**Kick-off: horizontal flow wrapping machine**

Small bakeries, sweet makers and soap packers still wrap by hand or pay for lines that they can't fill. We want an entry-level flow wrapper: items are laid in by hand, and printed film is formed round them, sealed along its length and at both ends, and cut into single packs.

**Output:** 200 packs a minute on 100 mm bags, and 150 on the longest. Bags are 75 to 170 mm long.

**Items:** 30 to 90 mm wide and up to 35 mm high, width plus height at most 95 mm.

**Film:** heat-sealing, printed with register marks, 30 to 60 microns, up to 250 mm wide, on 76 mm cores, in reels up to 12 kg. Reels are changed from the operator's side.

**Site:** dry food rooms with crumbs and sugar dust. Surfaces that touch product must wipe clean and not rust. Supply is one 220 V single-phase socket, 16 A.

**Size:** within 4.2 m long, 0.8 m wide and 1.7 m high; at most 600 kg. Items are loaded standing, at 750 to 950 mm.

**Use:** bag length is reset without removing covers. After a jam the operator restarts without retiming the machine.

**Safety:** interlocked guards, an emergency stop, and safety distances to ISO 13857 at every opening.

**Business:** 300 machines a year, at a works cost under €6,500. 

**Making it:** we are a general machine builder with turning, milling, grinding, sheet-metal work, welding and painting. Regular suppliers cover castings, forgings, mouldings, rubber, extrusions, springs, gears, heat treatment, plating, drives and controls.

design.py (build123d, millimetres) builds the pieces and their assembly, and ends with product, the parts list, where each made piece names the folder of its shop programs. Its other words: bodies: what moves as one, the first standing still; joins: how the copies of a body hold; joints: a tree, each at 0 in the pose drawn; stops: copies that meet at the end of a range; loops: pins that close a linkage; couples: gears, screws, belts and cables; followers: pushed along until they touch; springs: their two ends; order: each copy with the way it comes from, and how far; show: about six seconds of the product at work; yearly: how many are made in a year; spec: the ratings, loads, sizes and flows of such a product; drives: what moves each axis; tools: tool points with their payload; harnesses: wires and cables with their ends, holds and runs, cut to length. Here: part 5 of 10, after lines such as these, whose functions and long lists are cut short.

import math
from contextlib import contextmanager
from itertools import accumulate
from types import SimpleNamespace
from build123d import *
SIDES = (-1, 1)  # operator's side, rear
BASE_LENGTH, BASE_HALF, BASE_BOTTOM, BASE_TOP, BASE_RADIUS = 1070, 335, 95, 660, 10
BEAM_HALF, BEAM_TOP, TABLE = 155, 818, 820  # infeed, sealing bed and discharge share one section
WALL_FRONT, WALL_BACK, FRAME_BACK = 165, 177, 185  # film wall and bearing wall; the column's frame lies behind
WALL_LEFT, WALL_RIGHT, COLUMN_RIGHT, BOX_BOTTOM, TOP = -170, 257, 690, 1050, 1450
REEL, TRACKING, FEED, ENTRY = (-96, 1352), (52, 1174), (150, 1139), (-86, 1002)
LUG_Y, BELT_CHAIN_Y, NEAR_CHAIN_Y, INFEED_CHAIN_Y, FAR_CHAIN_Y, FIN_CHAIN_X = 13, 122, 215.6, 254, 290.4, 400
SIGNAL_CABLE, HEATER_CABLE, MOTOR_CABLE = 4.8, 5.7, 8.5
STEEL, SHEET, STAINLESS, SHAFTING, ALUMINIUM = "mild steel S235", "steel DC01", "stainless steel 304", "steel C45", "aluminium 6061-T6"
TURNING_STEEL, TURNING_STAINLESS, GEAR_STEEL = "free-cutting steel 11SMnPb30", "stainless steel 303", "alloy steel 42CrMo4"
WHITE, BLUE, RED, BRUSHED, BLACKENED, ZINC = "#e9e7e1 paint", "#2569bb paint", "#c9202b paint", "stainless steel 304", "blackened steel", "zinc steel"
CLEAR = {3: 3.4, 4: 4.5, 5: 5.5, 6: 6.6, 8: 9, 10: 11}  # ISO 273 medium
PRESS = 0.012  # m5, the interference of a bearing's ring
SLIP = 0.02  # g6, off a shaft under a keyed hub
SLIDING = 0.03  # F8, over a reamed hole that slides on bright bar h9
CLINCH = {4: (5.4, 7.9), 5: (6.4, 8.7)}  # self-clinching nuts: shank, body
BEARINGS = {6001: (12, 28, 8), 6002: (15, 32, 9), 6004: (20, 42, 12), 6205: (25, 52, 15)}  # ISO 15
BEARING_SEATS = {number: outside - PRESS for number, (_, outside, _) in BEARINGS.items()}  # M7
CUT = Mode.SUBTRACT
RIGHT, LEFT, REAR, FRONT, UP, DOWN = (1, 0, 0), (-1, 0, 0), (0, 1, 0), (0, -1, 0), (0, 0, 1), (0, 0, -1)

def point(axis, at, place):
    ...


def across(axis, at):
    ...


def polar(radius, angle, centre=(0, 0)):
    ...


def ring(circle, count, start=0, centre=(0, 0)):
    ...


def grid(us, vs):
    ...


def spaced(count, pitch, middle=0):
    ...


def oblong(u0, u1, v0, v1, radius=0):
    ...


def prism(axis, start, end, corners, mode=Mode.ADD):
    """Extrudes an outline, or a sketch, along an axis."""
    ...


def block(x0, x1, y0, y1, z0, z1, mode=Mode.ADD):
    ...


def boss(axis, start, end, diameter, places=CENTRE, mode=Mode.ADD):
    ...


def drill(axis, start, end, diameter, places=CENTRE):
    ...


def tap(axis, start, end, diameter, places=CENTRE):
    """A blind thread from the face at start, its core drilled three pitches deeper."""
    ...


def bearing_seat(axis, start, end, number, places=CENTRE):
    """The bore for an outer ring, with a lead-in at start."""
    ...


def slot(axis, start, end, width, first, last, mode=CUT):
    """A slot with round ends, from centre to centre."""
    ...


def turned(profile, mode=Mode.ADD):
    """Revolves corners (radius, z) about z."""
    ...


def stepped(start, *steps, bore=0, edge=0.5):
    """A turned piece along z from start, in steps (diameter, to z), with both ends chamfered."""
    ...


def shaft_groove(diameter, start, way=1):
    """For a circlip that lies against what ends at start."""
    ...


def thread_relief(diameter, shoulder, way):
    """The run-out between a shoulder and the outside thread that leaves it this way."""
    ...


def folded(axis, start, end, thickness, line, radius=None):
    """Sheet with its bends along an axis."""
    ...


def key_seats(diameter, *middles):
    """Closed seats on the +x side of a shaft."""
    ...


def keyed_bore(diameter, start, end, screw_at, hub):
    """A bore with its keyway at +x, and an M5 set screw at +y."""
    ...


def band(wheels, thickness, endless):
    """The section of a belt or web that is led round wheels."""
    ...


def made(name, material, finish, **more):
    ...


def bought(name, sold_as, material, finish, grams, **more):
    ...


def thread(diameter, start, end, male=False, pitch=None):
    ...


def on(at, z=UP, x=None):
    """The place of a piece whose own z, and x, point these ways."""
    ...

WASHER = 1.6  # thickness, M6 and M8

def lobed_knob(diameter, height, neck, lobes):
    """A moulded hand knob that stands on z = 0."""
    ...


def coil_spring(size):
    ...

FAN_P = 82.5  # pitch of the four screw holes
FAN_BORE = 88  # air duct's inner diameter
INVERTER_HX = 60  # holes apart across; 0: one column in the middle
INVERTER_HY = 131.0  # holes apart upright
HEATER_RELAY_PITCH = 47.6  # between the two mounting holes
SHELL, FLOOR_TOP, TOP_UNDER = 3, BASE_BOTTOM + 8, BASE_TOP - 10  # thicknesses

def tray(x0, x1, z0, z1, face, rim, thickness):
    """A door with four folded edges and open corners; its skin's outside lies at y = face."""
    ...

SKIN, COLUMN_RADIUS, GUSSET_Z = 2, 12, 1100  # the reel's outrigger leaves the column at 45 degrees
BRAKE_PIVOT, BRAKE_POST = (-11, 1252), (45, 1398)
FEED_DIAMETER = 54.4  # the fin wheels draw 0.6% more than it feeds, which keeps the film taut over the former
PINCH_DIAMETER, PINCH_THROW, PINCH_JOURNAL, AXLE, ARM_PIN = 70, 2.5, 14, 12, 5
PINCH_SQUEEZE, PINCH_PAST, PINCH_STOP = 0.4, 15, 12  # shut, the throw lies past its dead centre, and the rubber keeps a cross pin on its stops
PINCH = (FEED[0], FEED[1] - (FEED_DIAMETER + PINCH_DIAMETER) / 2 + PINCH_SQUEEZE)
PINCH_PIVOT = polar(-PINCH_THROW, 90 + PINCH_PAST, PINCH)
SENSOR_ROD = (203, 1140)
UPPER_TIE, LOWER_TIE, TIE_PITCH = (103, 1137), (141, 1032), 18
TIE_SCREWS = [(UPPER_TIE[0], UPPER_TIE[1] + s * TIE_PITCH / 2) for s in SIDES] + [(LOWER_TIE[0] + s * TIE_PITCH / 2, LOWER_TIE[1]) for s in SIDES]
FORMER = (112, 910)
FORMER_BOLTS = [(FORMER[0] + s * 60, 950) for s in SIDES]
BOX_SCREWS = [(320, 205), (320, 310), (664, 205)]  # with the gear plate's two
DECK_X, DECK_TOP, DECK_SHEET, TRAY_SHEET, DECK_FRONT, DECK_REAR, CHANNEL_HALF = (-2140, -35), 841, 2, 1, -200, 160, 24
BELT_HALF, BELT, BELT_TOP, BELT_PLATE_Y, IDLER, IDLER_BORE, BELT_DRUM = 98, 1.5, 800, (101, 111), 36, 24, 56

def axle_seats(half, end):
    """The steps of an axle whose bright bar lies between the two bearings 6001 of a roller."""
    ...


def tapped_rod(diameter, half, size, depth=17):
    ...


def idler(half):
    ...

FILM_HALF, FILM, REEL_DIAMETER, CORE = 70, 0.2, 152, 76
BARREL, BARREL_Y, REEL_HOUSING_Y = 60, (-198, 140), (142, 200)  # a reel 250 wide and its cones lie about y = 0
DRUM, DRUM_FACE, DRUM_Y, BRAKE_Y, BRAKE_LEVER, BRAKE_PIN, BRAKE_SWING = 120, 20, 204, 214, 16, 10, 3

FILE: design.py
made("Reel nut", ALUMINIUM, "chrome", threads=[thread(16, (0, 0, 0), (0, 0, 21))])


def make_reel_nut():
    """The cones slide off over it."""
    with BuildPart() as nut:
        stepped(0, (BARREL - 1, 34), edge=3)
        tap("Z", 0, 21, 16)
        drill("Z", 33, 34, 46)
    return nut.part


made("Reel cone", ALUMINIUM, "chrome")
CONE_SCREW = 9.5


def make_reel_cone():
    """z = 0 is the core's mouth, 76 across; a worn core climbs the taper to 78, and the collar ends its way."""
    with BuildPart() as cone:
        turned([(BARREL / 2 + 0.05, -16), (CORE / 2 - 4, -16), (CORE / 2 + 1, 4), (CORE / 2 + 4, 4), (CORE / 2 + 4, 15, 1), (BARREL / 2 + 0.05, 15)])
        drill("X", 0, CORE, 6, [(0, CONE_SCREW)])
    return cone.part


bought("Film reel", "reel of printed film 140 wide on a 76 core", "PP", "#f0a238 plastic", 2200, prop=True)
bought("Film web", "reel of printed film 140 wide on a 76 core", "PP film", "clear", 6, prop=True, flexible=True)


def make_film_reel():
    with BuildPart() as reel:
        stepped(-FILM_HALF, (REEL_DIAMETER, FILM_HALF), bore=CORE)
    return reel.part


def make_film_web():
    mouth = (FORMER[0] - 64, SHOE_BOTTOM + 14)
    path = [(*REEL, REEL_DIAMETER / 2), (*TRACKING, -IDLER / 2 - FILM), (*FEED, FEED_DIAMETER / 2), (*PINCH, PINCH_SQUEEZE + 0.02 - PINCH_DIAMETER / 2), (*ENTRY, -IDLER / 2 - FILM), (*mouth, -1)]
    with BuildPart() as web:
        prism("Y", -FILM_HALF, FILM_HALF, band(path, FILM, False))
        for s in SIDES:  # its edges turn down between the wings
            prism("X", ENTRY[0] - 30, mouth[0] + 5, [(s * FILM_HALF, ENTRY[1] - 20), (s * (CHANNEL_HALF - 2), mouth[1] + 22), (s * (CHANNEL_HALF - 2), TABLE), (s * FILM_HALF, TABLE)], CUT)
    return web.part


made("Brake drum", "cast iron", "steel")


def make_brake_drum():
    with BuildPart() as drum:
        stepped(0, (DRUM, DRUM_FACE), (48, 34))
        keyed_bore(BEARINGS[6205][0], 0, 34, 27, 48)
    return drum.part


made("Brake lever", STEEL, ZINC)


def make_brake_lever():
    with BuildPart() as lever:
        block(-12, BRAKE_POST[1] - BRAKE_PIVOT[1] + 12, -BRAKE_LEVER / 2, BRAKE_LEVER / 2, -8, 8)
        drill("Z", -8, 8, BRAKE_PIN)
    return lever.part


made("Brake pad", "phenolic laminate", "#7a4a22 plastic")


def make_brake_pad():
    with BuildPart() as pad:
        block(-20, 20, DRUM / 2 - 6, BRAKE_PIVOT[0] - BRAKE_LEVER / 2 - REEL[0], -8, 8)
        drill("Z", -8, 8, DRUM)
    return pad.part


made("Brake pivot", SHAFTING, ZINC)


def make_brake_pivot():
    with BuildPart() as pivot:
        stepped(FRAME_BACK, (18, BRAKE_Y - 8.1), (BRAKE_PIN - 0.05, BRAKE_Y + 12))
        shaft_groove(BRAKE_PIN, BRAKE_Y + 8.1)
        tap("Z", FRAME_BACK, FRAME_BACK + 15.5, 8)
    return pivot.part


made("Brake post", STEEL, WHITE)

def make_brake_post():
    with BuildPart() as post:
        block(-10, 10, -10, 10, FRAME_BACK, BRAKE_Y + 12)
        drill("Y", -10, 10, 8, [(0, BRAKE_Y)])
    return post.part


made("Brake spring", "spring steel", "steel")
BRAKE_SPRING_X = (BRAKE_PIVOT[0] + BRAKE_LEVER / 2, BRAKE_POST[0] - 21)  # a nut on the stop screw sets the drag
BRAKE_SPRING = SimpleNamespace(outside=12, wire=1.5, coils=8, free=38, fitted=BRAKE_SPRING_X[1] - BRAKE_SPRING_X[0])  # 5.6 N/mm, 1.3 N m on the reel


def make_brake_spring():
    return coil_spring(BRAKE_SPRING)


# ---------------------------------------------------------------- Film feed
FEED_PLATE_Y, WEB_HALF = (-BEAM_HALF, 12 - BEAM_HALF), 138
ARM_SCREWS, ARM_Y, ARM_SLOPE, ENTRY_RANGE = grid((6,), (1080, 1104)), (-196, -188), 40, (-62, 58)
REAR_ARM_Y = WALL_FRONT - (ARM_Y[1] - ARM_Y[0])  # the rear arm lies on the film wall
CAP_SCREWS = ring(41, 3, 90)
SENSOR_Y, SENSOR_SLOPE, SENSOR_SCREWS = 68, 38, [(72, -6), (108, -6)]  # the screws along and across its beam, from the feed roller's axis
SENSOR_KNOB_ANGLE, SENSOR_BAR = -55, 16

made("Feed plate", ALUMINIUM, "aluminium")


def make_feed_plate():
    near, far = FEED_PLATE_Y
    with BuildPart() as plate:
        prism("Y", near, far, [(-16, 1024, 5), (227, 1024, 5), (227, 1183, 5), (28, 1186, 5), (28, 1142, 8), (-16, 1120, 5)])
        drill("Y", near, far, BEARING_SEATS[6002], [FEED])
        drill("Y", near, near + 3, 52.2, [FEED])
        for diameter, places in ((4, [(FEED[0] + x, FEED[1] + z) for x, z in CAP_SCREWS]), (PINCH_JOURNAL, [PINCH_PIVOT]), (CLEAR[6], TIE_SCREWS), (CLEAR[8], [SENSOR_ROD]), (6, ARM_SCREWS)):
            drill("Y", near, far, diameter, places)
        drill("Y", near, near + 6, 11, TIE_SCREWS)
        slot("Y", near, far, CLEAR[8], (TRACKING[0] - 8, TRACKING[1]), (TRACKING[0] + 8, TRACKING[1]))  # skews the roller to track the film
    return plate.part


made("Feed tie", ALUMINIUM, "aluminium")


def make_feed_tie():
    with BuildPart() as tie:
        block(-15, 15, -6, 6, FEED_PLATE_Y[1], WALL_FRONT)
        for end, s in ((FEED_PLATE_Y[1], 1), (WALL_FRONT, -1)):
            tap("Z", end, end + s * 16, 6, [(t * TIE_PITCH / 2, 0) for t in SIDES])
    return tie.part


made("Bearing cap", TURNING_STAINLESS, "chrome")


def make_bearing_cap():
    with BuildPart() as cap:
        stepped(0, (52, 3))
        drill("Z", 0, 1, 26)
        drill("Z", 0, 3, CLEAR[4], CAP_SCREWS)
    return cap.part


made("Feed roller", SHAFTING, "chrome")


def make_feed_roller():
    with BuildPart() as roller:
        stepped(FEED_PLATE_Y[0] + 3, (15 + PRESS, FEED_PLATE_Y[1]), (19, -WEB_HALF), (FEED_DIAMETER, WEB_HALF), (19, WALL_FRONT), (15 + PRESS, WALL_FRONT + 10), (15 - SLIP, NEAR_CHAIN_Y + 25))
        key_seats(15, NEAR_CHAIN_Y + 10)
    return roller.part


made("Pinch roller", ALUMINIUM, "aluminium")
made("Pinch sleeve", "rubber PU", "#e3d8c4 rubber")
PINCH_CORE, PINCH_BORE = 55, 35


def make_pinch_roller():
    with BuildPart() as roller:
        stepped(-WEB_HALF, (PINCH_CORE, WEB_HALF), bore=PINCH_BORE)
        for s in SIDES:
            bearing_seat("Z", s * WEB_HALF, s * (WEB_HALF - 12), 6004)
    return roller.part


def make_pinch_sleeve():
    with BuildPart() as sleeve:
        stepped(-WEB_HALF, (PINCH_DIAMETER, WEB_HALF), bore=PINCH_CORE, edge=2)
    return sleeve.part


made("Pinch axle", SHAFTING, "steel")
PINCH_LEVER_Y, HANDLE_SEAT, PINCH_BAR, PINCH_BAR_Y = -186, 11, 25, (FEED_PLATE_Y[1] + 0.2, WALL_FRONT - 0.2)
PINCH_OFFSET, PINCH_PIN_Y = polar(PINCH_THROW, -PINCH_PAST), WALL_BACK + 3.5


def pinch_bar(start, end):
    """Bright bar between the seats of two bearings 6004, off the journals' axis."""
    bore, _, width = BEARINGS[6004]
    with BuildPart() as bar:
        boss("Z", start, end, bore + PRESS)
        boss("Z", width - WEB_HALF, WEB_HALF - width, PINCH_BAR)
        for s in SIDES:
            shaft_groove(bore, s * WEB_HALF, s)
    return Pos(*PINCH_OFFSET) * bar.part


def make_pinch_axle():
    with BuildPart() as axle:
        stepped(PINCH_LEVER_Y + 9, (PINCH_JOURNAL - 0.05, PINCH_PIN_Y + 7.5))
        add(pinch_bar(*PINCH_BAR_Y))
        drill("X", -PINCH_JOURNAL, PINCH_JOURNAL, ARM_PIN, [(0, PINCH_PIN_Y)])
        block(-6, -8, -7, 7, PINCH_LEVER_Y + 12, PINCH_LEVER_Y + 26, CUT)
    return axle.part


made("Pinch hub", TURNING_STAINLESS, "chrome", threads=[thread(8, (0, 0, PINCH_LEVER_Y), (HANDLE_SEAT, 0, PINCH_LEVER_Y))])


def make_pinch_hub():
    with BuildPart() as part:
        stepped(PINCH_LEVER_Y - 10, (26, FEED_PLATE_Y[0] - 0.5), edge=1.5)
        drill("Z", PINCH_LEVER_Y + 8.5, 0, PINCH_JOURNAL)
        tap("X", 14, 0, 8, [(0, PINCH_LEVER_Y)])
        drill("X", HANDLE_SEAT, 14, 12, [(0, PINCH_LEVER_Y)])
        drill("X", -14, 0, 5, [(0, PINCH_LEVER_Y + 19)])
    return part.part


made("Pinch handle", TURNING_STAINLESS, "chrome", threads=[thread(8, (0, 0, 3), (0, 0, HANDLE_SEAT), male=True)])


def make_pinch_handle():
    with BuildPart() as handle:
        turned([(0, 3), (3.2, 3), (4, 3.8), (4, HANDLE_SEAT), (5.5, HANDLE_SEAT), (8, 56), (8, 72, 3.5), (0, 72)])
        thread_relief(8, HANDLE_SEAT, -1)
    return handle.part


made("Film idler", ALUMINIUM, "aluminium")


def make_film_idler():
    return idler(WEB_HALF)


KNOB_COLLAR, TRACKING_FLATS, TRACKING_TONGUE = 24, CLEAR[8] - 0.2, (FEED_PLATE_Y[0] + 2, FEED_PLATE_Y[1])
TRACKING_TIP = FEED_PLATE_Y[0] - KNOB_COLLAR - 13
made("Tracking axle", TURNING_STAINLESS, BRUSHED, threads=[thread(8, (0, 0, TRACKING_TIP), (0, 0, TRACKING_TONGUE[0] - 2), male=True)])


def make_tracking_axle():
    """Its tongue lies in the feed plate's slot, so that it can't turn with the knob."""
    with BuildPart() as axle:
        stepped(TRACKING_TIP, (8, TRACKING_TONGUE[0]), *axle_seats(WEB_HALF, WALL_BACK - 2))
        thread_relief(8, TRACKING_TONGUE[0], -1)
        for s in SIDES:
            shaft_groove(AXLE, s * WEB_HALF, s)
            block(s * TRACKING_FLATS / 2, s * AXLE, -AXLE, AXLE, *TRACKING_TONGUE, CUT)
    return axle.part


made("Entry axle", TURNING_STAINLESS, BRUSHED)
ENTRY_SOCKET, ENTRY_GRIP = -WEB_HALF - 26, 11  # the axle is pressed into its boss
ENTRY_TIP = REAR_ARM_Y - WASHER  # a second knob draws this end onto the rear arm, over a washer


def make_entry_axle():
    with BuildPart() as axle:
        stepped(ENTRY_SOCKET + 1, (ENTRY_GRIP + 0.03, -WEB_HALF), *axle_seats(WEB_HALF, ENTRY_TIP))
        shaft_groove(AXLE, WEB_HALF)
        tap("Z", ENTRY_TIP, ENTRY_TIP - 18, 8)
    return axle.part


made("Entry boss", TURNING_STAINLESS, BRUSHED)


def make_entry_boss():
    """Its spigot rides in the arm's slot, and its shoulder bears on the arm's whole width."""
    with BuildPart() as part:
        stepped(ARM_Y[0] + 2, (11.8, ARM_Y[1]), (35, ARM_Y[1] + 6), (18, -WEB_HALF), bore=8)
        drill("Z", ENTRY_SOCKET, -WEB_HALF, ENTRY_GRIP)
    return part.part


made("Knob collar", TURNING_STAINLESS, BRUSHED)


def make_knob_collar():
    with BuildPart() as collar:
        stepped(0, (18, KNOB_COLLAR), bore=8.4)
    return collar.part


TRACKING_KNOB, FORMER_KNOB = "lobed knob 63, M8 bush", "lobed knob 63, bore 8"
bought("Tracking knob", TRACKING_KNOB, "bakelite", "black plastic", 62, threads=[thread(8, (0, 0, 0), (0, 0, 16))])
bought("Tracking knob ring", TRACKING_KNOB, "aluminium", "aluminium", 2)
bought("Former knob", FORMER_KNOB, "bakelite", "black plastic", 62, threads=[thread(5, (4, 0, 8), (11.5, 0, 8))])
bought("Former knob ring", FORMER_KNOB, "aluminium", "aluminium", 2)
bought("Entry knob", "star knob 48, M8 x 25 stud", "bakelite", "black plastic", 42, threads=[thread(8, (0, 0, 0), (0, 0, -25), male=True)])


def make_tracking_knob():
    with BuildPart() as knob:
        lobed_knob(63, 34, 22, 8)
        drill("Z", 0, 16, 8)
    return knob.part


def make_former_knob():
    with BuildPart() as knob:
        lobed_knob(63, 34, 22, 8)
        drill("Z", 0, 16, 8)
        drill("X", 0, 14, 5, [(0, 8)])
    return knob.part


def make_knob_ring():
    with BuildPart() as part:
        stepped(32.5, (32, 34), bore=16)
    return part.part


def make_entry_knob():
    with BuildPart() as knob:
        lobed_knob(48, 32, 20, 6)
        stepped(-25, (8, 1))
    return knob.part


made("Arm block", ALUMINIUM, "chrome")


def make_arm_block():
    with BuildPart() as part:
        block(-12, 24, ARM_Y[1], FEED_PLATE_Y[0], 1052, 1120)
        drill("Y", ARM_Y[1], FEED_PLATE_Y[0], CLEAR[6], ARM_SCREWS)
    return part.part


made("Entry arm", STAINLESS, "chrome")


def make_entry_arm():
    half, rise = 18, math.tan(math.radians(ARM_SLOPE))
    tip = polar(-84, ARM_SLOPE, ENTRY)
    upper, lower = (polar(half, ARM_SLOPE + a, tip) for a in (90, -90))
    with BuildPart() as arm:
        prism("Y", *ARM_Y, [(*lower, 12), (24, lower[1] + (24 - lower[0]) * rise, 10), (24, 1121, 2), (-12, 1121, 2), (-12, upper[1] + (-12 - upper[0]) * rise, 6), (*upper, 12)])
        slot("Y", *ARM_Y, 12, *[polar(end, ARM_SLOPE, ENTRY) for end in ENTRY_RANGE])
        drill("Y", *ARM_Y, CLEAR[6], ARM_SCREWS)
    return arm.part


made("Sensor rod", TURNING_STAINLESS, "chrome")


def make_sensor_rod():
    return tapped_rod(SENSOR_BAR, (WALL_FRONT - FEED_PLATE_Y[1]) / 2, 8, 25)


def beam_spot(along, aside):
    return polar(aside, SENSOR_SLOPE + 90, polar(along, SENSOR_SLOPE, FEED))


made("Sensor bracket", ALUMINIUM, "aluminium")


def make_sensor_bracket():
    foot = [polar(24, SENSOR_KNOB_ANGLE + a, SENSOR_ROD) for a in (-40, 40)]
    with BuildPart() as bracket:
        prism("Y", 0, 10, [(*foot[0], 3), (*foot[1], 3), (*beam_spot(118, -16), 4), (*beam_spot(118, 4), 4), (*beam_spot(58, 4), 4), (*polar(19, 170, SENSOR_ROD), 4)])
        drill("Y", 0, 10, SENSOR_BAR + SLIDING, [SENSOR_ROD])
        drill("Y", 0, 10, 4, [beam_spot(*p) for p in SENSOR_SCREWS])
        with Locations(on(point("Y", 5, SENSOR_ROD), point("Y", 0, polar(1, SENSOR_KNOB_ANGLE)))):
            drill("Z", 0, 25, 5)
    return bracket.part


bought("Sensor knob", "star knob 25, M5 x 30 stud", "bakelite", "black plastic", 12, threads=[thread(5, (0, 0, 0), (0, 0, -30), male=True)])


def make_sensor_knob():
    with BuildPart() as knob:
        lobed_knob(26, 18, 12, 6)
        stepped(-30, (5, 1))
    return knob.part


bought("Mark sensor", "print mark sensor 24 V NPN, range 10", "zinc", "#33485e paint", 210)


def make_mark_sensor():
    """It looks along -x at the origin."""
    with BuildPart() as sensor:
        prism("Z", -14, 14, [(58, -16, 3), (122, -16, 8), (122, 18, 16), (58, 18, 3)])
        boss("X", 38, 58, 22)
        boss("Y", -24, -16, 12, [(108, 0)])  # cable outlet
        boss("Y", 18, 22, 13, [(84, 0)])  # sensitivity
        drill("Z", -14, 14, CLEAR[4], SENSOR_SCREWS)
    return sensor.part


# ---------------------------------------------------------------- Former; its pieces have their origin on the screw's axis
FORMER_RODS, FORMER_BAR_Y, FORMER_PLATE_Y = [(-40, 0), (40, 0)], (-126, -114), WALL_FRONT - 12
WING_Y, WING_SHEET, CARRIER = CHANNEL_HALF + 3, 1.5, 10
WING_SCREWS, SHOE_BOTTOM, SHOE_RANGE = grid((-20, 20), (-16,)), TABLE + 23, (-13, 20)  # the shoe runs 3 clear of items 7 to 40 high
FORMER_KNOB_Y, FORMER_ROD, FORMER_JOURNAL, FORMER_NECK, CARRIER_SEAT = -146, 14, 8, 12, 20

made("Former plate", ALUMINIUM, "aluminium")


def make_former_plate():
    y = (FORMER_PLATE_Y, WALL_FRONT)
    with BuildPart() as plate:
        prism("Y", *y, [(-90, -36, 5), (90, -36, 5), (90, 80, 4), (80, 90, 4), (-80, 90, 4), (-90, 80, 4)])
        for x, z in FORMER_BOLTS:
            slot("Y", *y, 10, (x - FORMER[0], z - FORMER[1] - 8), (x - FORMER[0], z - FORMER[1] + 34))  # sets the wings' feet to the deck
        drill("Y", *y, CLEAR[6], FORMER_RODS)
        drill("Y", WALL_FRONT - 6.5, WALL_FRONT, 11, FORMER_RODS)
        drill("Y", *y, FORMER_JOURNAL)
    return plate.part


made("Former rod", TURNING_STAINLESS, "chrome")


def make_former_rod():
    return tapped_rod(FORMER_ROD, (FORMER_PLATE_Y - FORMER_BAR_Y[1]) / 2, 6)


made("Former bar", ALUMINIUM, "aluminium")


def make_former_bar():
    with BuildPart() as bar:
        prism("Y", *FORMER_BAR_Y, oblong(-62, 62, -22, 22, 4))
        drill("Y", *FORMER_BAR_Y, CLEAR[6], FORMER_RODS)
        drill("Y", FORMER_BAR_Y[0], FORMER_BAR_Y[0] + 6, 11, FORMER_RODS)
        drill("Y", *FORMER_BAR_Y, FORMER_JOURNAL)
    return bar.part


made("Former screw", TURNING_STAINLESS, BRUSHED, threads=[thread(10, (0, 0, FORMER_BAR_Y[1] + 1), (0, 0, -FORMER_NECK), male=True), thread(10, (0, 0, FORMER_NECK), (0, 0, FORMER_PLATE_Y - 1), male=True)])


def make_former_screw():
    """M10, right-handed in front and left-handed behind."""
    with BuildPart() as screw:
        stepped(FORMER_KNOB_Y - 16, (FORMER_JOURNAL - 0.04, FORMER_BAR_Y[1] + 0.1), (10, -FORMER_NECK), (8, FORMER_NECK), (10, FORMER_PLATE_Y - 0.1), (FORMER_JOURNAL - 0.04, WALL_FRONT - 1))
        block(3, 5, -4, 4, FORMER_KNOB_Y - 13, FORMER_KNOB_Y - 3, CUT)
    return screw.part


made("Carrier front", STAINLESS, BRUSHED, threads=[thread(10, (0, 0, 0), (0, 0, CARRIER))])
made("Carrier rear", STAINLESS, BRUSHED, threads=[thread(10, (0, 0, 0), (0, 0, CARRIER))])  # left-handed


def make_carrier_front():
    with BuildPart() as carrier:
        prism("Z", 0, CARRIER, oblong(-25, 25, -66, 66, 9))
        drill("Z", 0, CARRIER, 10)
        drill("Z", 0, CARRIER, CARRIER_SEAT, [(z, x) for x, z in FORMER_RODS])
        drill("Z", 0, CARRIER, 4, [(z, x) for x, z in WING_SCREWS])
    return carrier.part


def make_carrier_rear():
    """Its M10 is left-handed."""
    return make_carrier_front()


made("Carrier bush", "brass C360", "brass")
CARRIER_BORE = FORMER_ROD + SLIDING + 0.03  # it closes to a sliding fit as the bush is pressed in


def make_carrier_bush():
    with BuildPart() as bush:
        stepped(0, (CARRIER_SEAT + 0.04, CARRIER), (32, CARRIER + 10), bore=CARRIER_BORE)
    return bush.part


def wing(s):
    """A side plate whose leading edge flares out to gather the film."""
    y, foot = (s * WING_Y, s * (WING_Y + WING_SHEET)), TABLE + 1 - FORMER[1]
    knee, low, high, flare = -70, -55, -9, 32
    bend = Axis((knee, y[1] + s * 6, 0), (0, 0, -s))
    with BuildPart() as lead:
        prism("Y", *y, [(knee, low), (knee, high), (knee - 53, 10, 3), (knee - 53, -18, 5)])
    with BuildPart() as part:
        prism("Y", *y, [(80, foot), (80, foot + 30, 5), (44, high, 5), (knee, high), (knee, low), (-20, foot, 10)])
        revolve(part.faces().sort_by(Axis.X)[0], bend, flare)
        add(lead.part.rotate(bend, flare))
        drill("Y", *y, CLEAR[4], WING_SCREWS)
    return part.part


made("Wing front", STAINLESS, "chrome")
made("Wing rear", STAINLESS, "chrome")


def make_wing_front():
    return wing(-1)


def make_wing_rear():
    return wing(1)


made("Shoe holder", ALUMINIUM, "aluminium")
SHOE_HALF, SHOE_POST, SHOE_CLAMP_Z = 10, (54, 66), 14


def make_shoe_holder():
    """It is locked on the rods between the wings, and the shoe's post slides in its groove."""
    half, top, face = SHOE_HALF + 3, SHOE_CLAMP_Z + 10, SHOE_POST[0]
    with BuildPart() as holder:
        prism("Y", -half, half, [(-face, -12, 5), (face + 3, -12), (face + 3, top), (-face, top, 5)])
        block(face, face + 3, -SHOE_HALF - 0.1, SHOE_HALF + 0.1, -12, top, CUT)
        drill("Y", -half, half, FORMER_ROD + SLIDING, FORMER_RODS)
        drill("Y", -half, half, 12)
        drill("Z", 0, top, 5, FORMER_RODS[:1])
        tap("X", face, face - 20, 5, [(0, SHOE_CLAMP_Z)])
    return holder.part


made("Former shoe", "acetal (POM)", "white plastic")


def make_former_shoe():
    sole, (back, face), top = SHOE_BOTTOM - FORMER[1], SHOE_POST, SHOE_CLAMP_Z - SHOE_RANGE[0] + 10
    with BuildPart() as shoe:
        prism("Y", -SHOE_HALF, SHOE_HALF, [(-62, sole + 26, 4), (-62, sole + 17, 4), (-44, sole, 15), (face, sole, 3), (face, top, 3), (back, top), (back, sole + 26, 8)])
        slot("X", back, face, CLEAR[5], *[(0, SHOE_CLAMP_Z - end) for end in SHOE_RANGE])
    return shoe.part


# ---------------------------------------------------------------- Controls
BOX_LEFT, BOX_SHEET, FASCIA = WALL_RIGHT + 1, 1.5, 0.5
FASCIA_Y, FASCIA_X, FASCIA_Z = WALL_FRONT - FASCIA, (269, 657), (1125, 1395)
HEAT_CONTROLLERS, SELECTORS = grid((312, 406), (1312,)), grid((312, 408), (1237,))
BUTTONS = dict(zip(("Start", "Stop", "Inch"), grid((312, 360, 408), (1179,))))
LAMPS, STOP = {"Mark": (506, 1179), "Power": (600, 1179)}, (553, 1179)
DISPLAY, DISPLAY_SIZE, DISPLAY_BODY = (553, 1309), (178, 104), (164, 88)
FAN, ISOLATOR = (255, 1321), (246, 1175)  # on the right side, as (y, z)
DOOR_X, DOOR_Y, DOOR_HINGE, DOOR_HINGES_Z, DOOR_LOCK = (274, COLUMN_RIGHT), (BASE_HALF + 2, BASE_HALF + 20), (268, BASE_HALF + 6), (1120, 1380), (650, 1250)
AIR_OUTLET, OUTLET_CUT = (365, 1135), 92  # in the door
DISPLAY_PORT, ISOLATOR_HALF, ISOLATOR_POLES = (72, -DISPLAY_BODY[1] / 2, -30), 26, grid((-12,), (-26, -12))


def panel_holes():
    y = (FASCIA_Y, WALL_FRONT + BOX_SHEET)
    drill("Y", *y, 22.3, SELECTORS + [*BUTTONS.values(), *LAMPS.values(), STOP])  # IEC 60947-5-1
    for x, z in SELECTORS + [*BUTTONS.values()]:
        block(x - 1.6, x + 1.6, *y, z, z + 12.95, CUT)
    for (x, z), (wide, high) in [(p, (45, 45)) for p in HEAT_CONTROLLERS] + [(DISPLAY, [v + 1 for v in DISPLAY_BODY])]:  # IEC 61554
        block(x - wide / 2, x + wide / 2, *y, z - high / 2, z + high / 2, CUT)


made("Control box", SHEET, WHITE)
RULE_X, RULE_Z, RULE_LENGTH = 278, TOP - 14, 360  # for measuring the bags
RULE_TICKS = [[(RULE_X + mm, WALL_FRONT, RULE_Z + up) for up in (0, 4 if mm % 10 else 7 if mm % 50 else 10)] for mm in range(0, RULE_LENGTH + 1, 5)]


def make_control_box(ticks=RULE_TICKS):
    x = (COLUMN_RIGHT - BOX_SHEET, COLUMN_RIGHT)
    with BuildPart() as box:
        folded("Z", BOX_BOTTOM + SKIN, TOP - SKIN, BOX_SHEET, [(BOX_LEFT, BASE_HALF), (BOX_LEFT, WALL_FRONT, 8), (COLUMN_RIGHT, WALL_FRONT), (COLUMN_RIGHT, BASE_HALF)], COLUMN_RADIUS - BOX_SHEET)
        panel_holes()
        drill("X", *x, FAN_BORE - 2, [FAN])
        drill("X", *x, CLEAR[4], ring(FAN_P * math.sqrt(2), 4, 45, FAN))
        drill("X", *x, 22.3, [ISOLATOR])
        for (at, y, foot), (_, _, tip) in ticks:
            block(at - 0.25, at + 0.25, y, y + 0.25, foot, tip, CUT)
    return box.part


made("Box roof", SHEET, WHITE)
made("Box floor", SHEET, WHITE)


def make_box_roof():
    with BuildPart() as roof:
        prism("Z", 0, SKIN, [(BOX_LEFT, BASE_HALF), (BOX_LEFT, WALL_FRONT, 8 + BOX_SHEET), (COLUMN_RIGHT, WALL_FRONT, COLUMN_RADIUS), (COLUMN_RIGHT, BASE_HALF)])
    return roof.part


def make_box_floor():
    with BuildPart() as floor:
        add(make_box_roof())
        drill("Z", 0, SKIN, CLEAR[6], BOX_SCREWS + GEAR_PLATE_SCREWS)
        gland_window()
        drill("Z", 0, SKIN, 12.2, PROBE_GLANDS)
        drill("Z", 0, SKIN, 20.2, [MAINS_CONDUIT_GLAND])
    return floor.part


made("Box back", SHEET, WHITE)


def make_box_back():
    with BuildPart() as back:
        block(BOX_LEFT + BOX_SHEET, COLUMN_RIGHT - BOX_SHEET, BASE_HALF - SKIN, BASE_HALF, BOX_BOTTOM + SKIN, TOP - SKIN)
        prism("Y", 0, BASE_HALF, oblong(DOOR_X[0] + 12, DOOR_X[1] - 16, BOX_BOTTOM + 14, TOP - 14, 8), CUT)
    return back.part


made("Box door", SHEET, WHITE)


def make_box_door():
    with BuildPart() as door:
        tray(*DOOR_X, BOX_BOTTOM + 1, TOP - 1, DOOR_Y[1], DOOR_Y[0], BOX_SHEET)
        drill("Y", *DOOR_Y, 20.2, [DOOR_LOCK])
        prism("Y", *DOOR_Y, oblong(*[c + s * OUTLET_CUT / 2 for c in AIR_OUTLET for s in SIDES], 1), CUT)
    return door.part


bought("Door seal", "self-adhesive EPDM foam strip 10 x 3", "EPDM foam", "black rubber", 8)


def make_door_seal():
    """It lies on the box, and the door's rim sinks a third into it."""
    left, right, low, high = DOOR_X[0] - 1, DOOR_X[1], BOX_BOTTOM, TOP
    with BuildPart() as seal:
        block(left, right, BASE_HALF, BASE_HALF + 3, low, high)
        block(left + 10, right - 10, BASE_HALF, BASE_HALF + 3, low + 10, high - 10, CUT)
    return seal.part


OUTLET = "cabinet outlet filter 116 x 116, cut-out 92, snap-in, IP54"
bought("Outlet grille", OUTLET, "abs", "light grey plastic", 60)
bought("Outlet mat", OUTLET, "polyester felt", "white plastic", 3)


def make_outlet_grille():
    half = OUTLET_CUT / 2 - 0.2
    with BuildPart() as grille:
        prism("Z", 0, 4, oblong(-58, 58, -58, 58, 5))
        chamfer(grille.edges().group_by(Axis.Z)[-1], 1.5)
        prism("Z", -12, 0, oblong(-half, half, -half, half, 2))
        prism("Y", -8, 8, [(s * x, z) for s in SIDES for x, z in ((half + 0.8, -BOX_SHEET), (half, -8))[::s]])  # catches
        block(2 - half, half - 2, 2 - half, half - 2, -10, 0, CUT)
        with BuildSketch():
            with GridLocations(43, 8, 2, 11):
                Rectangle(40, 5)  # louvres
        extrude(amount=4, mode=CUT)
        with BuildSketch(Plane.XY.offset(-12)):
            with GridLocations(43, 43, 2, 2):
                Rectangle(40, 40)
        extrude(amount=2, mode=CUT)
    return grille.part


def make_outlet_mat():
    half = OUTLET_CUT / 2 - 2.2
    with BuildPart() as mat:
        block(-half, half, -half, half, -10, 0)
    return mat.part


HINGE = "weld-on lift-off hinge 12 x 60"
bought("Hinge pin", HINGE, "mild steel", WHITE, 30)
bought("Hinge socket", HINGE, "mild steel", WHITE, 22)


def make_hinge_pin():
    with BuildPart() as pin:
        stepped(-30, (11, 0), (6, 20))
        block(-2, 2, -6, 0, -28, -2)
    return pin.part


def make_hinge_socket():
    with BuildPart() as socket:
        stepped(0, (11, 30))
        block(0, 6, -2, 2, 2, 28)
        drill("Z", 0, 22, 6.1)
    return socket.part


LOCK = "quarter-turn cabinet lock, snap-in, hole 20"
bought("Lock housing", LOCK, "zinc", "chrome", 30)
bought("Lock barrel", LOCK, "zinc", "chrome", 18)
bought("Lock tongue", LOCK, "steel", ZINC, 14)
LOCK_REACH = DOOR_Y[1] - BASE_HALF + SKIN


def make_lock_housing():
    with BuildPart() as housing:
        turned([(6.05, -LOCK_REACH), (10, -LOCK_REACH), (10, -6), (10.5, -BOX_SHEET), (10, -BOX_SHEET), (10, 0), (14, 0), (13, 3), (6.05, 3)])
    return housing.part


def make_lock_barrel():
    with BuildPart() as barrel:
        stepped(-LOCK_REACH, (12, 3))
        block(-1, 1, -5, 5, -1, 3, CUT)
    return barrel.part


def make_lock_tongue():
    with BuildPart() as tongue:
        slot("Z", -LOCK_REACH - 3, -LOCK_REACH, 16, (0, 0), (26, 0), Mode.ADD)
    return tongue.part


made("Fascia", "aluminium 5052-H32", "#233846 paint")


def make_fascia():
    with BuildPart() as fascia:
        block(*FASCIA_X, FASCIA_Y, WALL_FRONT, *FASCIA_Z)
        panel_holes()
    return fascia.part


KEYPAD = "text display with keypad 178 x 104, 24 V 4 W"
bought("Display case", KEYPAD, "abs", "#e4e6ea plastic", 380)
bought("Display glass", KEYPAD, "glass", "#5d7a2a plastic", 20)
bought("Display keys", KEYPAD, "polyester", "#46505c plastic", 4)
bought("Display clamp", KEYPAD, "steel", ZINC, 40)
LCD = (-54, 48, -10, 27)


def make_display_case():
    (wide, high), (w, h) = DISPLAY_SIZE, DISPLAY_BODY
    with BuildPart() as case:
        prism("Z", 0, 6, oblong(-wide / 2, wide / 2, -high / 2, high / 2, 3))
        chamfer(case.edges().group_by(Axis.Z)[-1], 1)
        block(-w / 2, w / 2, -h / 2, h / 2, -40, 0)
        block(*LCD, 4.5, 6, CUT)
        with Locations(DISPLAY_PORT):
            Box(16.4, 12.4, 11.4, mode=CUT)  # socket for a pluggable terminal 3.81
    return case.part


def make_display_glass():
    with BuildPart() as glass:
        block(*LCD, 4.5, 5.5)
    return glass.part


def make_display_keys():
    with BuildPart() as keys:
        with BuildSketch(Plane.XY.offset(6)):
            with Locations(*grid([16 * k - 63 for k in range(6)], (-27, -40)), *grid((-66, 62), (-2, 17))):
                RectangleRounded(11, 9, 2)
            with Locations(*ring(22, 4, 0, (50, -33))):
                Circle(4)
        extrude(amount=0.6)
    return keys.part


def make_display_clamp():
    w, h = DISPLAY_BODY
    with BuildPart() as clamp:
        block(-w / 2 - 5, w / 2 + 5, -h / 2 - 5, h / 2 + 5, -8, -2)
        block(-w / 2, w / 2, -h / 2, h / 2, -8, -2, CUT)
    return clamp.part


MAIN_SWITCH = "lockable main switch 25 A, 2-pole, 22 mm hole"
bought("Isolator plate", MAIN_SWITCH, "pa6", "#f2c832 plastic", 60, threads=[thread(22, (0, 0, -1), (0, 0, -12), male=True, pitch=1.5)])
bought("Isolator knob", MAIN_SWITCH, "pa6", "#d22a1e plastic", 25)
bought("Isolator contacts", MAIN_SWITCH, "pa6", "grey plastic", 110, threads=[thread(22, (0, 0, -BOX_SHEET), (0, 0, -13), pitch=1.5)])


def make_isolator_plate():
    with BuildPart() as plate:
        prism("Z", 0, 16, oblong(-37, 37, -35, 35, 10))
        fillet(plate.edges().group_by(Axis.Z)[-1], 2)
        stepped(-12, (22, 1), (66, 26))
        drill("Z", 18, 26, 56.4)
    return plate.part


def make_isolator_knob():
    with BuildPart() as knob:
        stepped(18, (56, 25))
        slot("Z", 24, 34, 13, (-21, 0), (21, 0), Mode.ADD)
        fillet(knob.edges().group_by(Axis.Z)[-1], 3)
    return knob.part


def make_isolator_contacts():
    with BuildPart() as contacts:
        block(-ISOLATOR_HALF, ISOLATOR_HALF, -22, 22, -36, -BOX_SHEET)
        drill("Z", -13, 0, 22)
        for s in SIDES:
            drill("X", s * ISOLATOR_HALF, s * (ISOLATOR_HALF - 10), 6, ISOLATOR_POLES)  # wire entries
            drill("Y", -22, -18, 7, [(s * (ISOLATOR_HALF - 7), z) for _, z in ISOLATOR_POLES])  # their screws
    return contacts.part


bought("Fan guard", "wire finger guard 92", "steel", "chrome", 22)
GUARD_WIRE = 1.6


def make_fan_guard():
    reach = FAN_P / math.sqrt(2)
    with BuildPart() as guard:
        for angle in (45, 135):
            slot("Z", 0, GUARD_WIRE, 2, polar(-reach, angle), polar(reach, angle), Mode.ADD)
        boss("Z", 0, GUARD_WIRE, 8, ring(2 * reach, 4, 45))
        boss("Z", 0, 3, 24)
        for diameter in (38, 54, 70, 86):
            turned(oblong(diameter / 2 - 0.9, diameter / 2 + 0.9, 1.2, 3, 0.6))
        drill("Z", 0, 2, CLEAR[4], ring(2 * reach, 4, 45))
    return guard.part


# ---------------------------------------------------------------- Switchgear
# Both plates face the rear; places on them are (x, z), and heights count from the plate's face.
GEAR_PLATE_Y, GEAR_PLATE_X, GEAR_SHEET, GEAR_FOOT_Z = 240, (440, 650), 3, BOX_BOTTOM + SKIN
GEAR_PLATE_SCREWS = grid((470, 620), (GEAR_PLATE_Y + 76,))
POWER_PLATE_BACK, POWER_PLATE_Y = WALL_BACK + 8, WALL_BACK + 12
POWER_PLATE_X, POWER_PLATE_Z, POWER_PLATE_STEP = (700, 982), (178, 622), (807, 482)
POWER_PLATE_STUDS = [(712, 471), (787, 190), (970, 190), (970, 600)]
INVERTERS, HEATER_RELAYS, PLC_X = grid((837, 737), (258,)), grid((860, 920), (585,)), 585  # main, film; jaws, fin wheels
RAIL_HEIGHT, TERMINAL_PITCH, TERMINAL_ENTRY, JUMPER_SHAFT = 7.5, 5.2, 25, 3
DUCT_WIDTH, DUCT_HEIGHT, DUCT_WALL, DUCT_PITCH, DUCT_SLOT = 25, 65, 1.5, 12.5, 6
POWER_DUCTS_Z, POWER_SPINE_X, BOX_DUCTS_Z, BOX_SPINE_X = (355, 521), 967.5, (1217, 1397), GEAR_PLATE_X[0] + DUCT_WIDTH / 2
MAINS_LANE, CONTROL_LANE, FASCIA_LANE_Y = 24, 46, GEAR_PLATE_Y - 16  # 24 V lies over the mains in the ducts
FASCIA_WAYS = grid((LAMPS["Mark"][0], STOP[0], LAMPS["Power"][0], DISPLAY[0] + DISPLAY_PORT[0]), (1243,))  # for the wires of what lies before the gear plate
GLANDS_Y = GEAR_PLATE_Y + TERMINAL_ENTRY  # the gear plate's foot is the gland plate
SENSOR_GLANDS, CONTROL_CONDUIT_GLAND, MAINS_CONDUIT_GLAND, PROBES_Y = grid(spaced(3, 24, 483), (GLANDS_Y,)), (554, GLANDS_Y), (666, 303), 288
PROBE_GLANDS = grid((278,), spaced(2, 24, PROBES_Y))


def strip(face, start, end):
    """A rail or duct on a plate: its length, its place, and its two screws."""
    first, last = Vector(point("Y", face, start)), Vector(point("Y", face, end))
    way = (last - first).normalized()
    return SimpleNamespace(face=face, start=start, length=round((last - first).length), place=on((first + last) / 2, REAR, -way), screws=[(p.X, p.Z) for p in (first + way * 12, last - way * 12)], gaps=[], mouth=None)


def duct_frame(name, face, spine_x, levels, ends):
    """Two ducts across a plate, and the upright one that joins them."""
    corner = spine_x + math.copysign(DUCT_WIDTH / 2, spine_x - ends[0])
    ducts = {f"{word} {name} duct": strip(face, (min(end, corner), z), (max(end, corner), z)) for word, z, end in zip(("Lower", "Upper"), levels, ends)}
    for duct, side in zip(ducts.values(), (1, -1)):
        duct.mouth = (duct.place.position.X - spine_x, side)
    return {**ducts, f"Upright {name} duct": strip(face, *[(spine_x, z - s * (DUCT_WIDTH / 2 + DUCT_WALL)) for z, s in zip(levels, SIDES)])}


RAILS = {
    "Mounting rail": strip(GEAR_PLATE_Y, (445, 1160), (645, 1160)),
    "Plc rail": strip(GEAR_PLATE_Y, (468, 1312), (648, 1312)),
    "Breaker rail": strip(POWER_PLATE_Y, (708, 438), (953, 438)),
    "Mains rail": strip(POWER_PLATE_Y, (905, 295), (960, 295)),
}
DUCTS = {**duct_frame("power", POWER_PLATE_Y, POWER_SPINE_X, POWER_DUCTS_Z, (POWER_PLATE_X[0], POWER_PLATE_STEP[0])), **duct_frame("box", GEAR_PLATE_Y, BOX_SPINE_X, BOX_DUCTS_Z, [GEAR_PLATE_X[1]] * 2)}


def strip_screws(face):
    return [place for part in (*RAILS.values(), *DUCTS.values()) if part.face == face for place in part.screws]


def gland_window():
    prism("Z", 0, BOX_BOTTOM, oblong(GEAR_PLATE_X[0] + 4, GEAR_PLATE_X[1] - 4, GLANDS_Y - 19, GLANDS_Y + 19, 6), CUT)


made("Gear plate", "galvanised steel DX51D", ZINC)


def make_gear_plate():
    back = GEAR_PLATE_Y - GEAR_SHEET
    with BuildPart() as plate:
        folded("X", *GEAR_PLATE_X, GEAR_SHEET, [(back, TOP - 38), (back, GEAR_FOOT_Z), (GEAR_PLATE_Y + 87, GEAR_FOOT_Z)])
        for diameter, places in ((CLEAR[6], GEAR_PLATE_SCREWS), (12.2, SENSOR_GLANDS), (20.2, [CONTROL_CONDUIT_GLAND])):
            drill("Z", GEAR_FOOT_Z, GEAR_FOOT_Z + GEAR_SHEET, diameter, places)
        drill("Y", back, GEAR_PLATE_Y, CLINCH[4][0], strip_screws(GEAR_PLATE_Y))
        drill("Y", back, GEAR_PLATE_Y, 16, FASCIA_WAYS)
    return plate.part


made("Power plate", "aluminium 5052-H32", "aluminium")


def inverter_screws():
    return [(x + s * INVERTER_HX / 2, z + t * INVERTER_HY / 2) for x, z in INVERTERS for s, t in grid(SIDES, SIDES)]


def relay_screws():
    return [(x, z + s * HEATER_RELAY_PITCH / 2) for x, z in HEATER_RELAYS for s in SIDES]


def make_power_plate():
    """It stands off the wall on studs, and is the heater relays' heat sink."""
    (left, right), (low, high), (step_x, step_z), y = POWER_PLATE_X, POWER_PLATE_Z, POWER_PLATE_STEP, (POWER_PLATE_BACK, POWER_PLATE_Y)
    with BuildPart() as plate:
        prism("Y", *y, [(x, z, 5) for x, z in ((left, low), (right, low), (right, high), (step_x, high), (step_x, step_z), (left, step_z))])
        drill("Y", *y, 7, POWER_PLATE_STUDS)
        drill("Y", *y, CLINCH[4][0], inverter_screws() + relay_screws() + strip_screws(POWER_PLATE_Y))
    return plate.part


for name, rail in RAILS.items():
    bought(name, f"top-hat rail EN 60715 35 x 7.5, {rail.length} long", "steel", ZINC, round(0.33 * rail.length))


def make_mounting_rail(name):
    rail = RAILS[name]
    with BuildPart() as part:
        folded("X", -rail.length / 2, rail.length / 2, 1, [(-17.5, RAIL_HEIGHT - 1), (-13.5, RAIL_HEIGHT - 1), (-13.5, 0), (13.5, 0), (13.5, RAIL_HEIGHT - 1), (17.5, RAIL_HEIGHT - 1)], 0.5)
        drill("Z", 0, 1, CLEAR[4], ring(math.dist(*rail.screws), 2))
    return part.part


for name, duct in DUCTS.items():
    bought(name, f"slotted wiring duct {DUCT_WIDTH} x {DUCT_HEIGHT}, {duct.length} long", "PVC", "grey plastic", round(0.26 * duct.length))
    bought(f"Duct cover {duct.length}", f"cover for wiring duct {DUCT_WIDTH}, {duct.length} long", "PVC", "grey plastic", round(0.07 * duct.length))


def make_duct(name):
    """Its fingers are snapped out where wires pass, and its side is cut away where another duct meets it."""
    duct, side, inside = DUCTS[name], DUCT_WIDTH / 2, DUCT_WIDTH / 2 - DUCT_WALL
    wall = [(inside, DUCT_WALL), (inside, DUCT_HEIGHT), (side - 0.5, DUCT_HEIGHT), (side, DUCT_HEIGHT - 2), (side - 0.5, DUCT_HEIGHT - 2), (side - 0.5, DUCT_HEIGHT - 4), (side, DUCT_HEIGHT - 4), (side, 0)]
    count = int(duct.length / DUCT_PITCH)
    fingers, slots = spaced(count, DUCT_PITCH), spaced(count - 1, DUCT_PITCH)
    with BuildPart() as part:
        prism("X", -duct.length / 2, duct.length / 2, [(s * y, z) for s in SIDES for y, z in wall[::s]])
        for s in SIDES:
            snapped = [x for x in fingers if any(t == s and abs(x - at) < half + (DUCT_PITCH - DUCT_SLOT) / 2 for at, t, half in duct.gaps)]
            with BuildSketch(across("Y", s * side)):
                for places, width in ((slots, DUCT_SLOT), (snapped, DUCT_PITCH))[: 1 + bool(snapped)]:
                    with Locations(*grid(places, (10,))):
                        Rectangle(width, DUCT_HEIGHT, align=(Align.CENTER, Align.MIN))
            extrude(amount=s * DUCT_WALL, mode=CUT)
        if duct.mouth:
            at, s = duct.mouth
            block(at - side, at + side, s * inside, s * side, DUCT_WALL, DUCT_HEIGHT, CUT)
        drill("Z", 0, DUCT_WALL, CLEAR[4], ring(math.dist(*duct.screws), 2))
    return part.part


def make_duct_cover(length):
    side = DUCT_WIDTH / 2
    lip = [(side, 0), (side, -2), (side - 0.5, -2), (side, -3.5), (side + 1.2, -3.5), (side + 1.2, 1.2, 1)]
    with BuildPart() as cover:
        prism("X", -length / 2, length / 2, [(s * y, *rest) for s in SIDES for y, *rest in lip[::s]])
    return cover.part


RAIL_DEVICES = {}


def rail_device(name, sold_as, grams, size, nose, shoulder, entry=TERMINAL_ENTRY, pitch=0, top="1", bottom="2", finish="light grey plastic"):
    """size is width, height and depth; nose is the height of the front, shoulder the depth at the screws. top and bottom name its poles."""
    bought(name, sold_as, "PA6-GF30 V0", finish, grams)
    poles = spaced(len(top.split()), -pitch)
    RAIL_DEVICES[name] = SimpleNamespace(width=size[0], height=size[1], depth=size[2], nose=nose, shoulder=shoulder, entry=entry, poles=poles, bore=min(0.8 * (pitch or size[0]), 7), top=top, bottom=bottom)


rail_device("Breaker case", "circuit breaker 2-pole C16 230 V", 220, (35.6, 85, 75), 45, 52, 30, 17.8, "1 3", "2 4")
rail_device("Heat breaker", "residual-current circuit breaker (RCBO) 1-pole and neutral C10, 30 mA, 230 V", 125, (17.8, 85, 75), 45, 52, 30, 8.9, "1 3", "2 4")
rail_device("Control breaker", "circuit breaker 1-pole and neutral C2 230 V", 115, (17.8, 85, 75), 45, 52, 30, 8.9, "1 3", "2 4")
rail_device("Contactor case", "contactor 3-pole 9 A, 20 A AC-1, 1 NC, coil 24 V DC", 225, (45, 58, 80), 35, 58, 30, 8.6, "1 3 5 21 A1", "2 4 6 22 A2", "dark grey plastic")
rail_device("Safety relay case", "safety relay 24 V, two channels, 2 NO", 190, (22.5, 100, 122), 80, 60, 48, 3.5, "A1 A2 14 24 S33 S34", "13 23 S11 S12 S21 S22", "#f2c832 plastic")

rail_device("Power supply case", "rail power supply 24 V 2.5 A 60 W", 330, (40, 90, 102), 66, 48, 35, 5, "P1 P2 M1 M2", "L N - PE")
rail_device("Terminal case", "rail terminal 2.5 mm2 24 A", 7.3, (TERMINAL_PITCH, 48, 48), 33, 39, finish="grey plastic")
rail_device("Earth terminal", "rail earth terminal 2.5 mm2", 10, (TERMINAL_PITCH, 48, 48), 33, 39, finish="#8fb82e plastic")
rail_device("Mains terminal", "rail terminal 4 mm2 32 A", 9.4, (6.2, 48, 48), 33, 39, finish="grey plastic")
rail_device("Mains earth terminal", "rail earth terminal 4 mm2", 13, (6.2, 48, 48), 33, 39, finish="#8fb82e plastic")
rail_device("Rail stop", "end stop for top-hat rail 35", 5, (6, 48, 36), 30, 26, top="", bottom="", finish="dark grey plastic")


def make_rail_device(name):
    """It hooks over a top-hat rail EN 60715."""
    size = RAIL_DEVICES[name]
    half, end = size.width / 2, size.height / 2
    flank = [(17.6, RAIL_HEIGHT), (17.6, RAIL_HEIGHT - 1.2), (16, RAIL_HEIGHT - 1.2), (16, 2), (end, 2), (end, size.shoulder), (size.nose / 2, size.shoulder), (size.nose / 2, size.depth)]
    with BuildPart() as case:
        prism("X", -half, half, [(s * y, z) for s in SIDES for y, z in flank[::s]])
        for s in SIDES if size.poles else ():
            drill("Y", s * end, s * (end - 8), size.bore, grid(size.poles, (size.entry,)))  # wire entries
            drill("Z", size.shoulder, size.shoulder - 4, size.bore, grid(size.poles, (s * (end + size.nose / 2) / 2,)))  # their screws
        if "terminal" in name.lower():
            drill("Z", size.depth, size.depth - 16, 2.5, [(0, s * JUMPER_SHAFT) for s in SIDES])
        if "breaker" in name.lower():
            prism("X", 2 - half, half - 2, [(-6, size.depth), (6, size.depth), (11, size.depth + 7), (7, size.depth + 9)])  # toggle
    return case.part


JUMPERS = {"Terminal jumper": (0, 3), "Supply jumper": (0, 3, 8, 11)}  # the terminals that its pins reach
for name, ways in JUMPERS.items():
    bought(name, f"plug-in bridge for rail terminals, {ways[-1] + 1} ways, {len(ways)} pins left", "copper", "red plastic", ways[-1] + 1)


def make_jumper(name):
    places = [(-TERMINAL_PITCH * k, 0) for k in JUMPERS[name]]
    with BuildPart() as jumper:
        slot("Z", 0, 4, 4, places[0], places[-1], Mode.ADD)
        boss("Z", -15, 0, 2.5, places)
    return jumper.part


# ---------------------------------------------------------------- Cable ways
TIE_SPAN, TIE_HEIGHT, TIE_WIDTH, TIE_SLOT = 28, 16, 43, 3.5
CONDUIT_BORE, CONDUIT = 14, 19.2
CEILING_Z, FLOOR_CABLE_Z = TOP_UNDER - TIE_HEIGHT - 2.5, FLOOR_TOP + TIE_HEIGHT + MOTOR_CABLE / 2
MOTOR_GROMMETS = [(x, FLOOR_CABLE_Z) for x, _ in INVERTERS]
HEAD_CABLES_X, HEAD_CABLES_Y, CABLE_PITCH = 759, -240, 18.5  # three cables cross under the base's top: jaw probe, panel switch, jaw heat
BAR_PITCH = CABLE_PITCH / 2
SIGNALS_X, RISER_Y = 450, 293  # three signal cables climb the column's frame, and two conduits its right side
JAW_PROBE_WAY, JAW_HEAT_WAY, LID_WAY = (HEAD_CABLES_X - CABLE_PITCH, HEAD_CABLES_Y), (HEAD_CABLES_X + CABLE_PITCH, HEAD_CABLES_Y), (745, 188)  # in the base's top
FIN_PROBE_WAY, FIN_LEADS = (SIGNALS_X, 92), (566, 2)  # in the fin plate
SIGNAL_WAYS = grid((SIGNALS_X, SIGNALS_X + CABLE_PITCH, HEAD_CABLES_X), (CEILING_Z,)) + [(535, FLOOR_TOP + TIE_HEIGHT + 2.5)]  # in the bearing wall: fin probe, jaw probe, panel switch, encoder
HEATER_WAYS = [(JAW_HEAT_WAY[0], CEILING_Z), (688, 605)]  # likewise: jaws, fin wheels
BASE_EARTH, STRAP_EARTH, COLUMN_EARTH = (895, 135), (555, 597), (555, 716)  # studs, as (x, z)
BOX_EARTH, HINGE_EARTH, DOOR_EARTH = (672, 255), (300, 1415), (320, 1290)  # on the box's floor, its left side and its door
LOOMS, PROBES_BRIDGE, SHELF_BRIDGE, FILM_CABLE_Y, PANEL_CABLE_Y, CORD_TIE_Y = (672, 402), (350, 985), (348, 240), -125, -285, 272  # of tie bridges


def column_well():
    """The opening under the column, with a bay for the conduits."""
    return [(30, 195, 10), (660, 195, 10), (660, RISER_Y - 25, 4), (678, RISER_Y - 25, 8), (678, RISER_Y + 25, 8), (640, RISER_Y + 25, 4), (630, 308, 4), (30, 308, 10)]


made("Tie bridge", SHEET, WHITE)


def make_tie_bridge():
    """Cables lie along y, each tied to a bar between its slots."""
    half = TIE_SPAN / 2
    with BuildPart() as bridge:
        folded("X", -TIE_WIDTH / 2, TIE_WIDTH / 2, SKIN, [(half, 0), (half, TIE_HEIGHT), (-half, TIE_HEIGHT), (-half, 0)])
        for x in spaced(4, BAR_PITCH):
            slot("Z", 0, TIE_HEIGHT, TIE_SLOT, (x, -3), (x, 3))
    return bridge.part


GROMMETS = {  # hole, wall, cable
    "Grommet": (12, 12, SIGNAL_CABLE),
    "Motor grommet": (20, 12, MOTOR_CABLE),
    "Silicone grommet": (12, 12, HEATER_CABLE),
    "Short grommet": (13, 10, SIGNAL_CABLE),
    "Short silicone grommet": (13, 10, HEATER_CABLE),
    "Open grommet": (16, GEAR_SHEET, 12),
}
for name, (hole, wall, bore) in GROMMETS.items():
    rubber = "silicone" if "ilicone" in name else "rubber"
    bought(name, f"{rubber} grommet for hole {hole}, wall {wall}, cable {bore}", rubber, "#6b5f50 plastic" if name == "Grommet" else "black rubber", round(hole**2 / 80))


def make_grommet(name):
    hole, wall, bore = GROMMETS[name]
    with BuildPart() as grommet:
        stepped(-wall - 2, (hole + 3, -wall), (hole, 0), (hole + 5, 3), bore=bore)
    return grommet.part


GLANDS = {  # thread, its length, across flats, height, bore, what it grips
    "Signal gland": (12, 8, 15, 21, 7.8, SIGNAL_CABLE),
    "Mains gland": (20, 9, 25, 27, 13.8, MOTOR_CABLE),
    "Conduit gland": (20, 10, 27, 30, 15, CONDUIT),
}
GLAND_NUTS = {12: (17, 5), 20: (26, 6)}  # across flats, height
for name, (size, length, flats, _, _, held) in GLANDS.items():
    kind = f"conduit gland M{size} x 1.5 for corrugated conduit {CONDUIT_BORE} x {held}" if held == CONDUIT else f"cable gland M{size} x 1.5, closed on cable {held}"
    bought(name, kind + ", nylon", "pa6", "black plastic", round(flats**2 / 55), threads=[thread(size, (0, 0, 0), (0, 0, -length), male=True, pitch=1.5)])
for size, (flats, height) in GLAND_NUTS.items():
    bought(f"Gland nut M{size}", f"gland locknut M{size} x 1.5, nylon", "pa6", "black plastic", round(size / 9), threads=[thread(size, (0, 0, 0), (0, 0, height), pitch=1.5)])
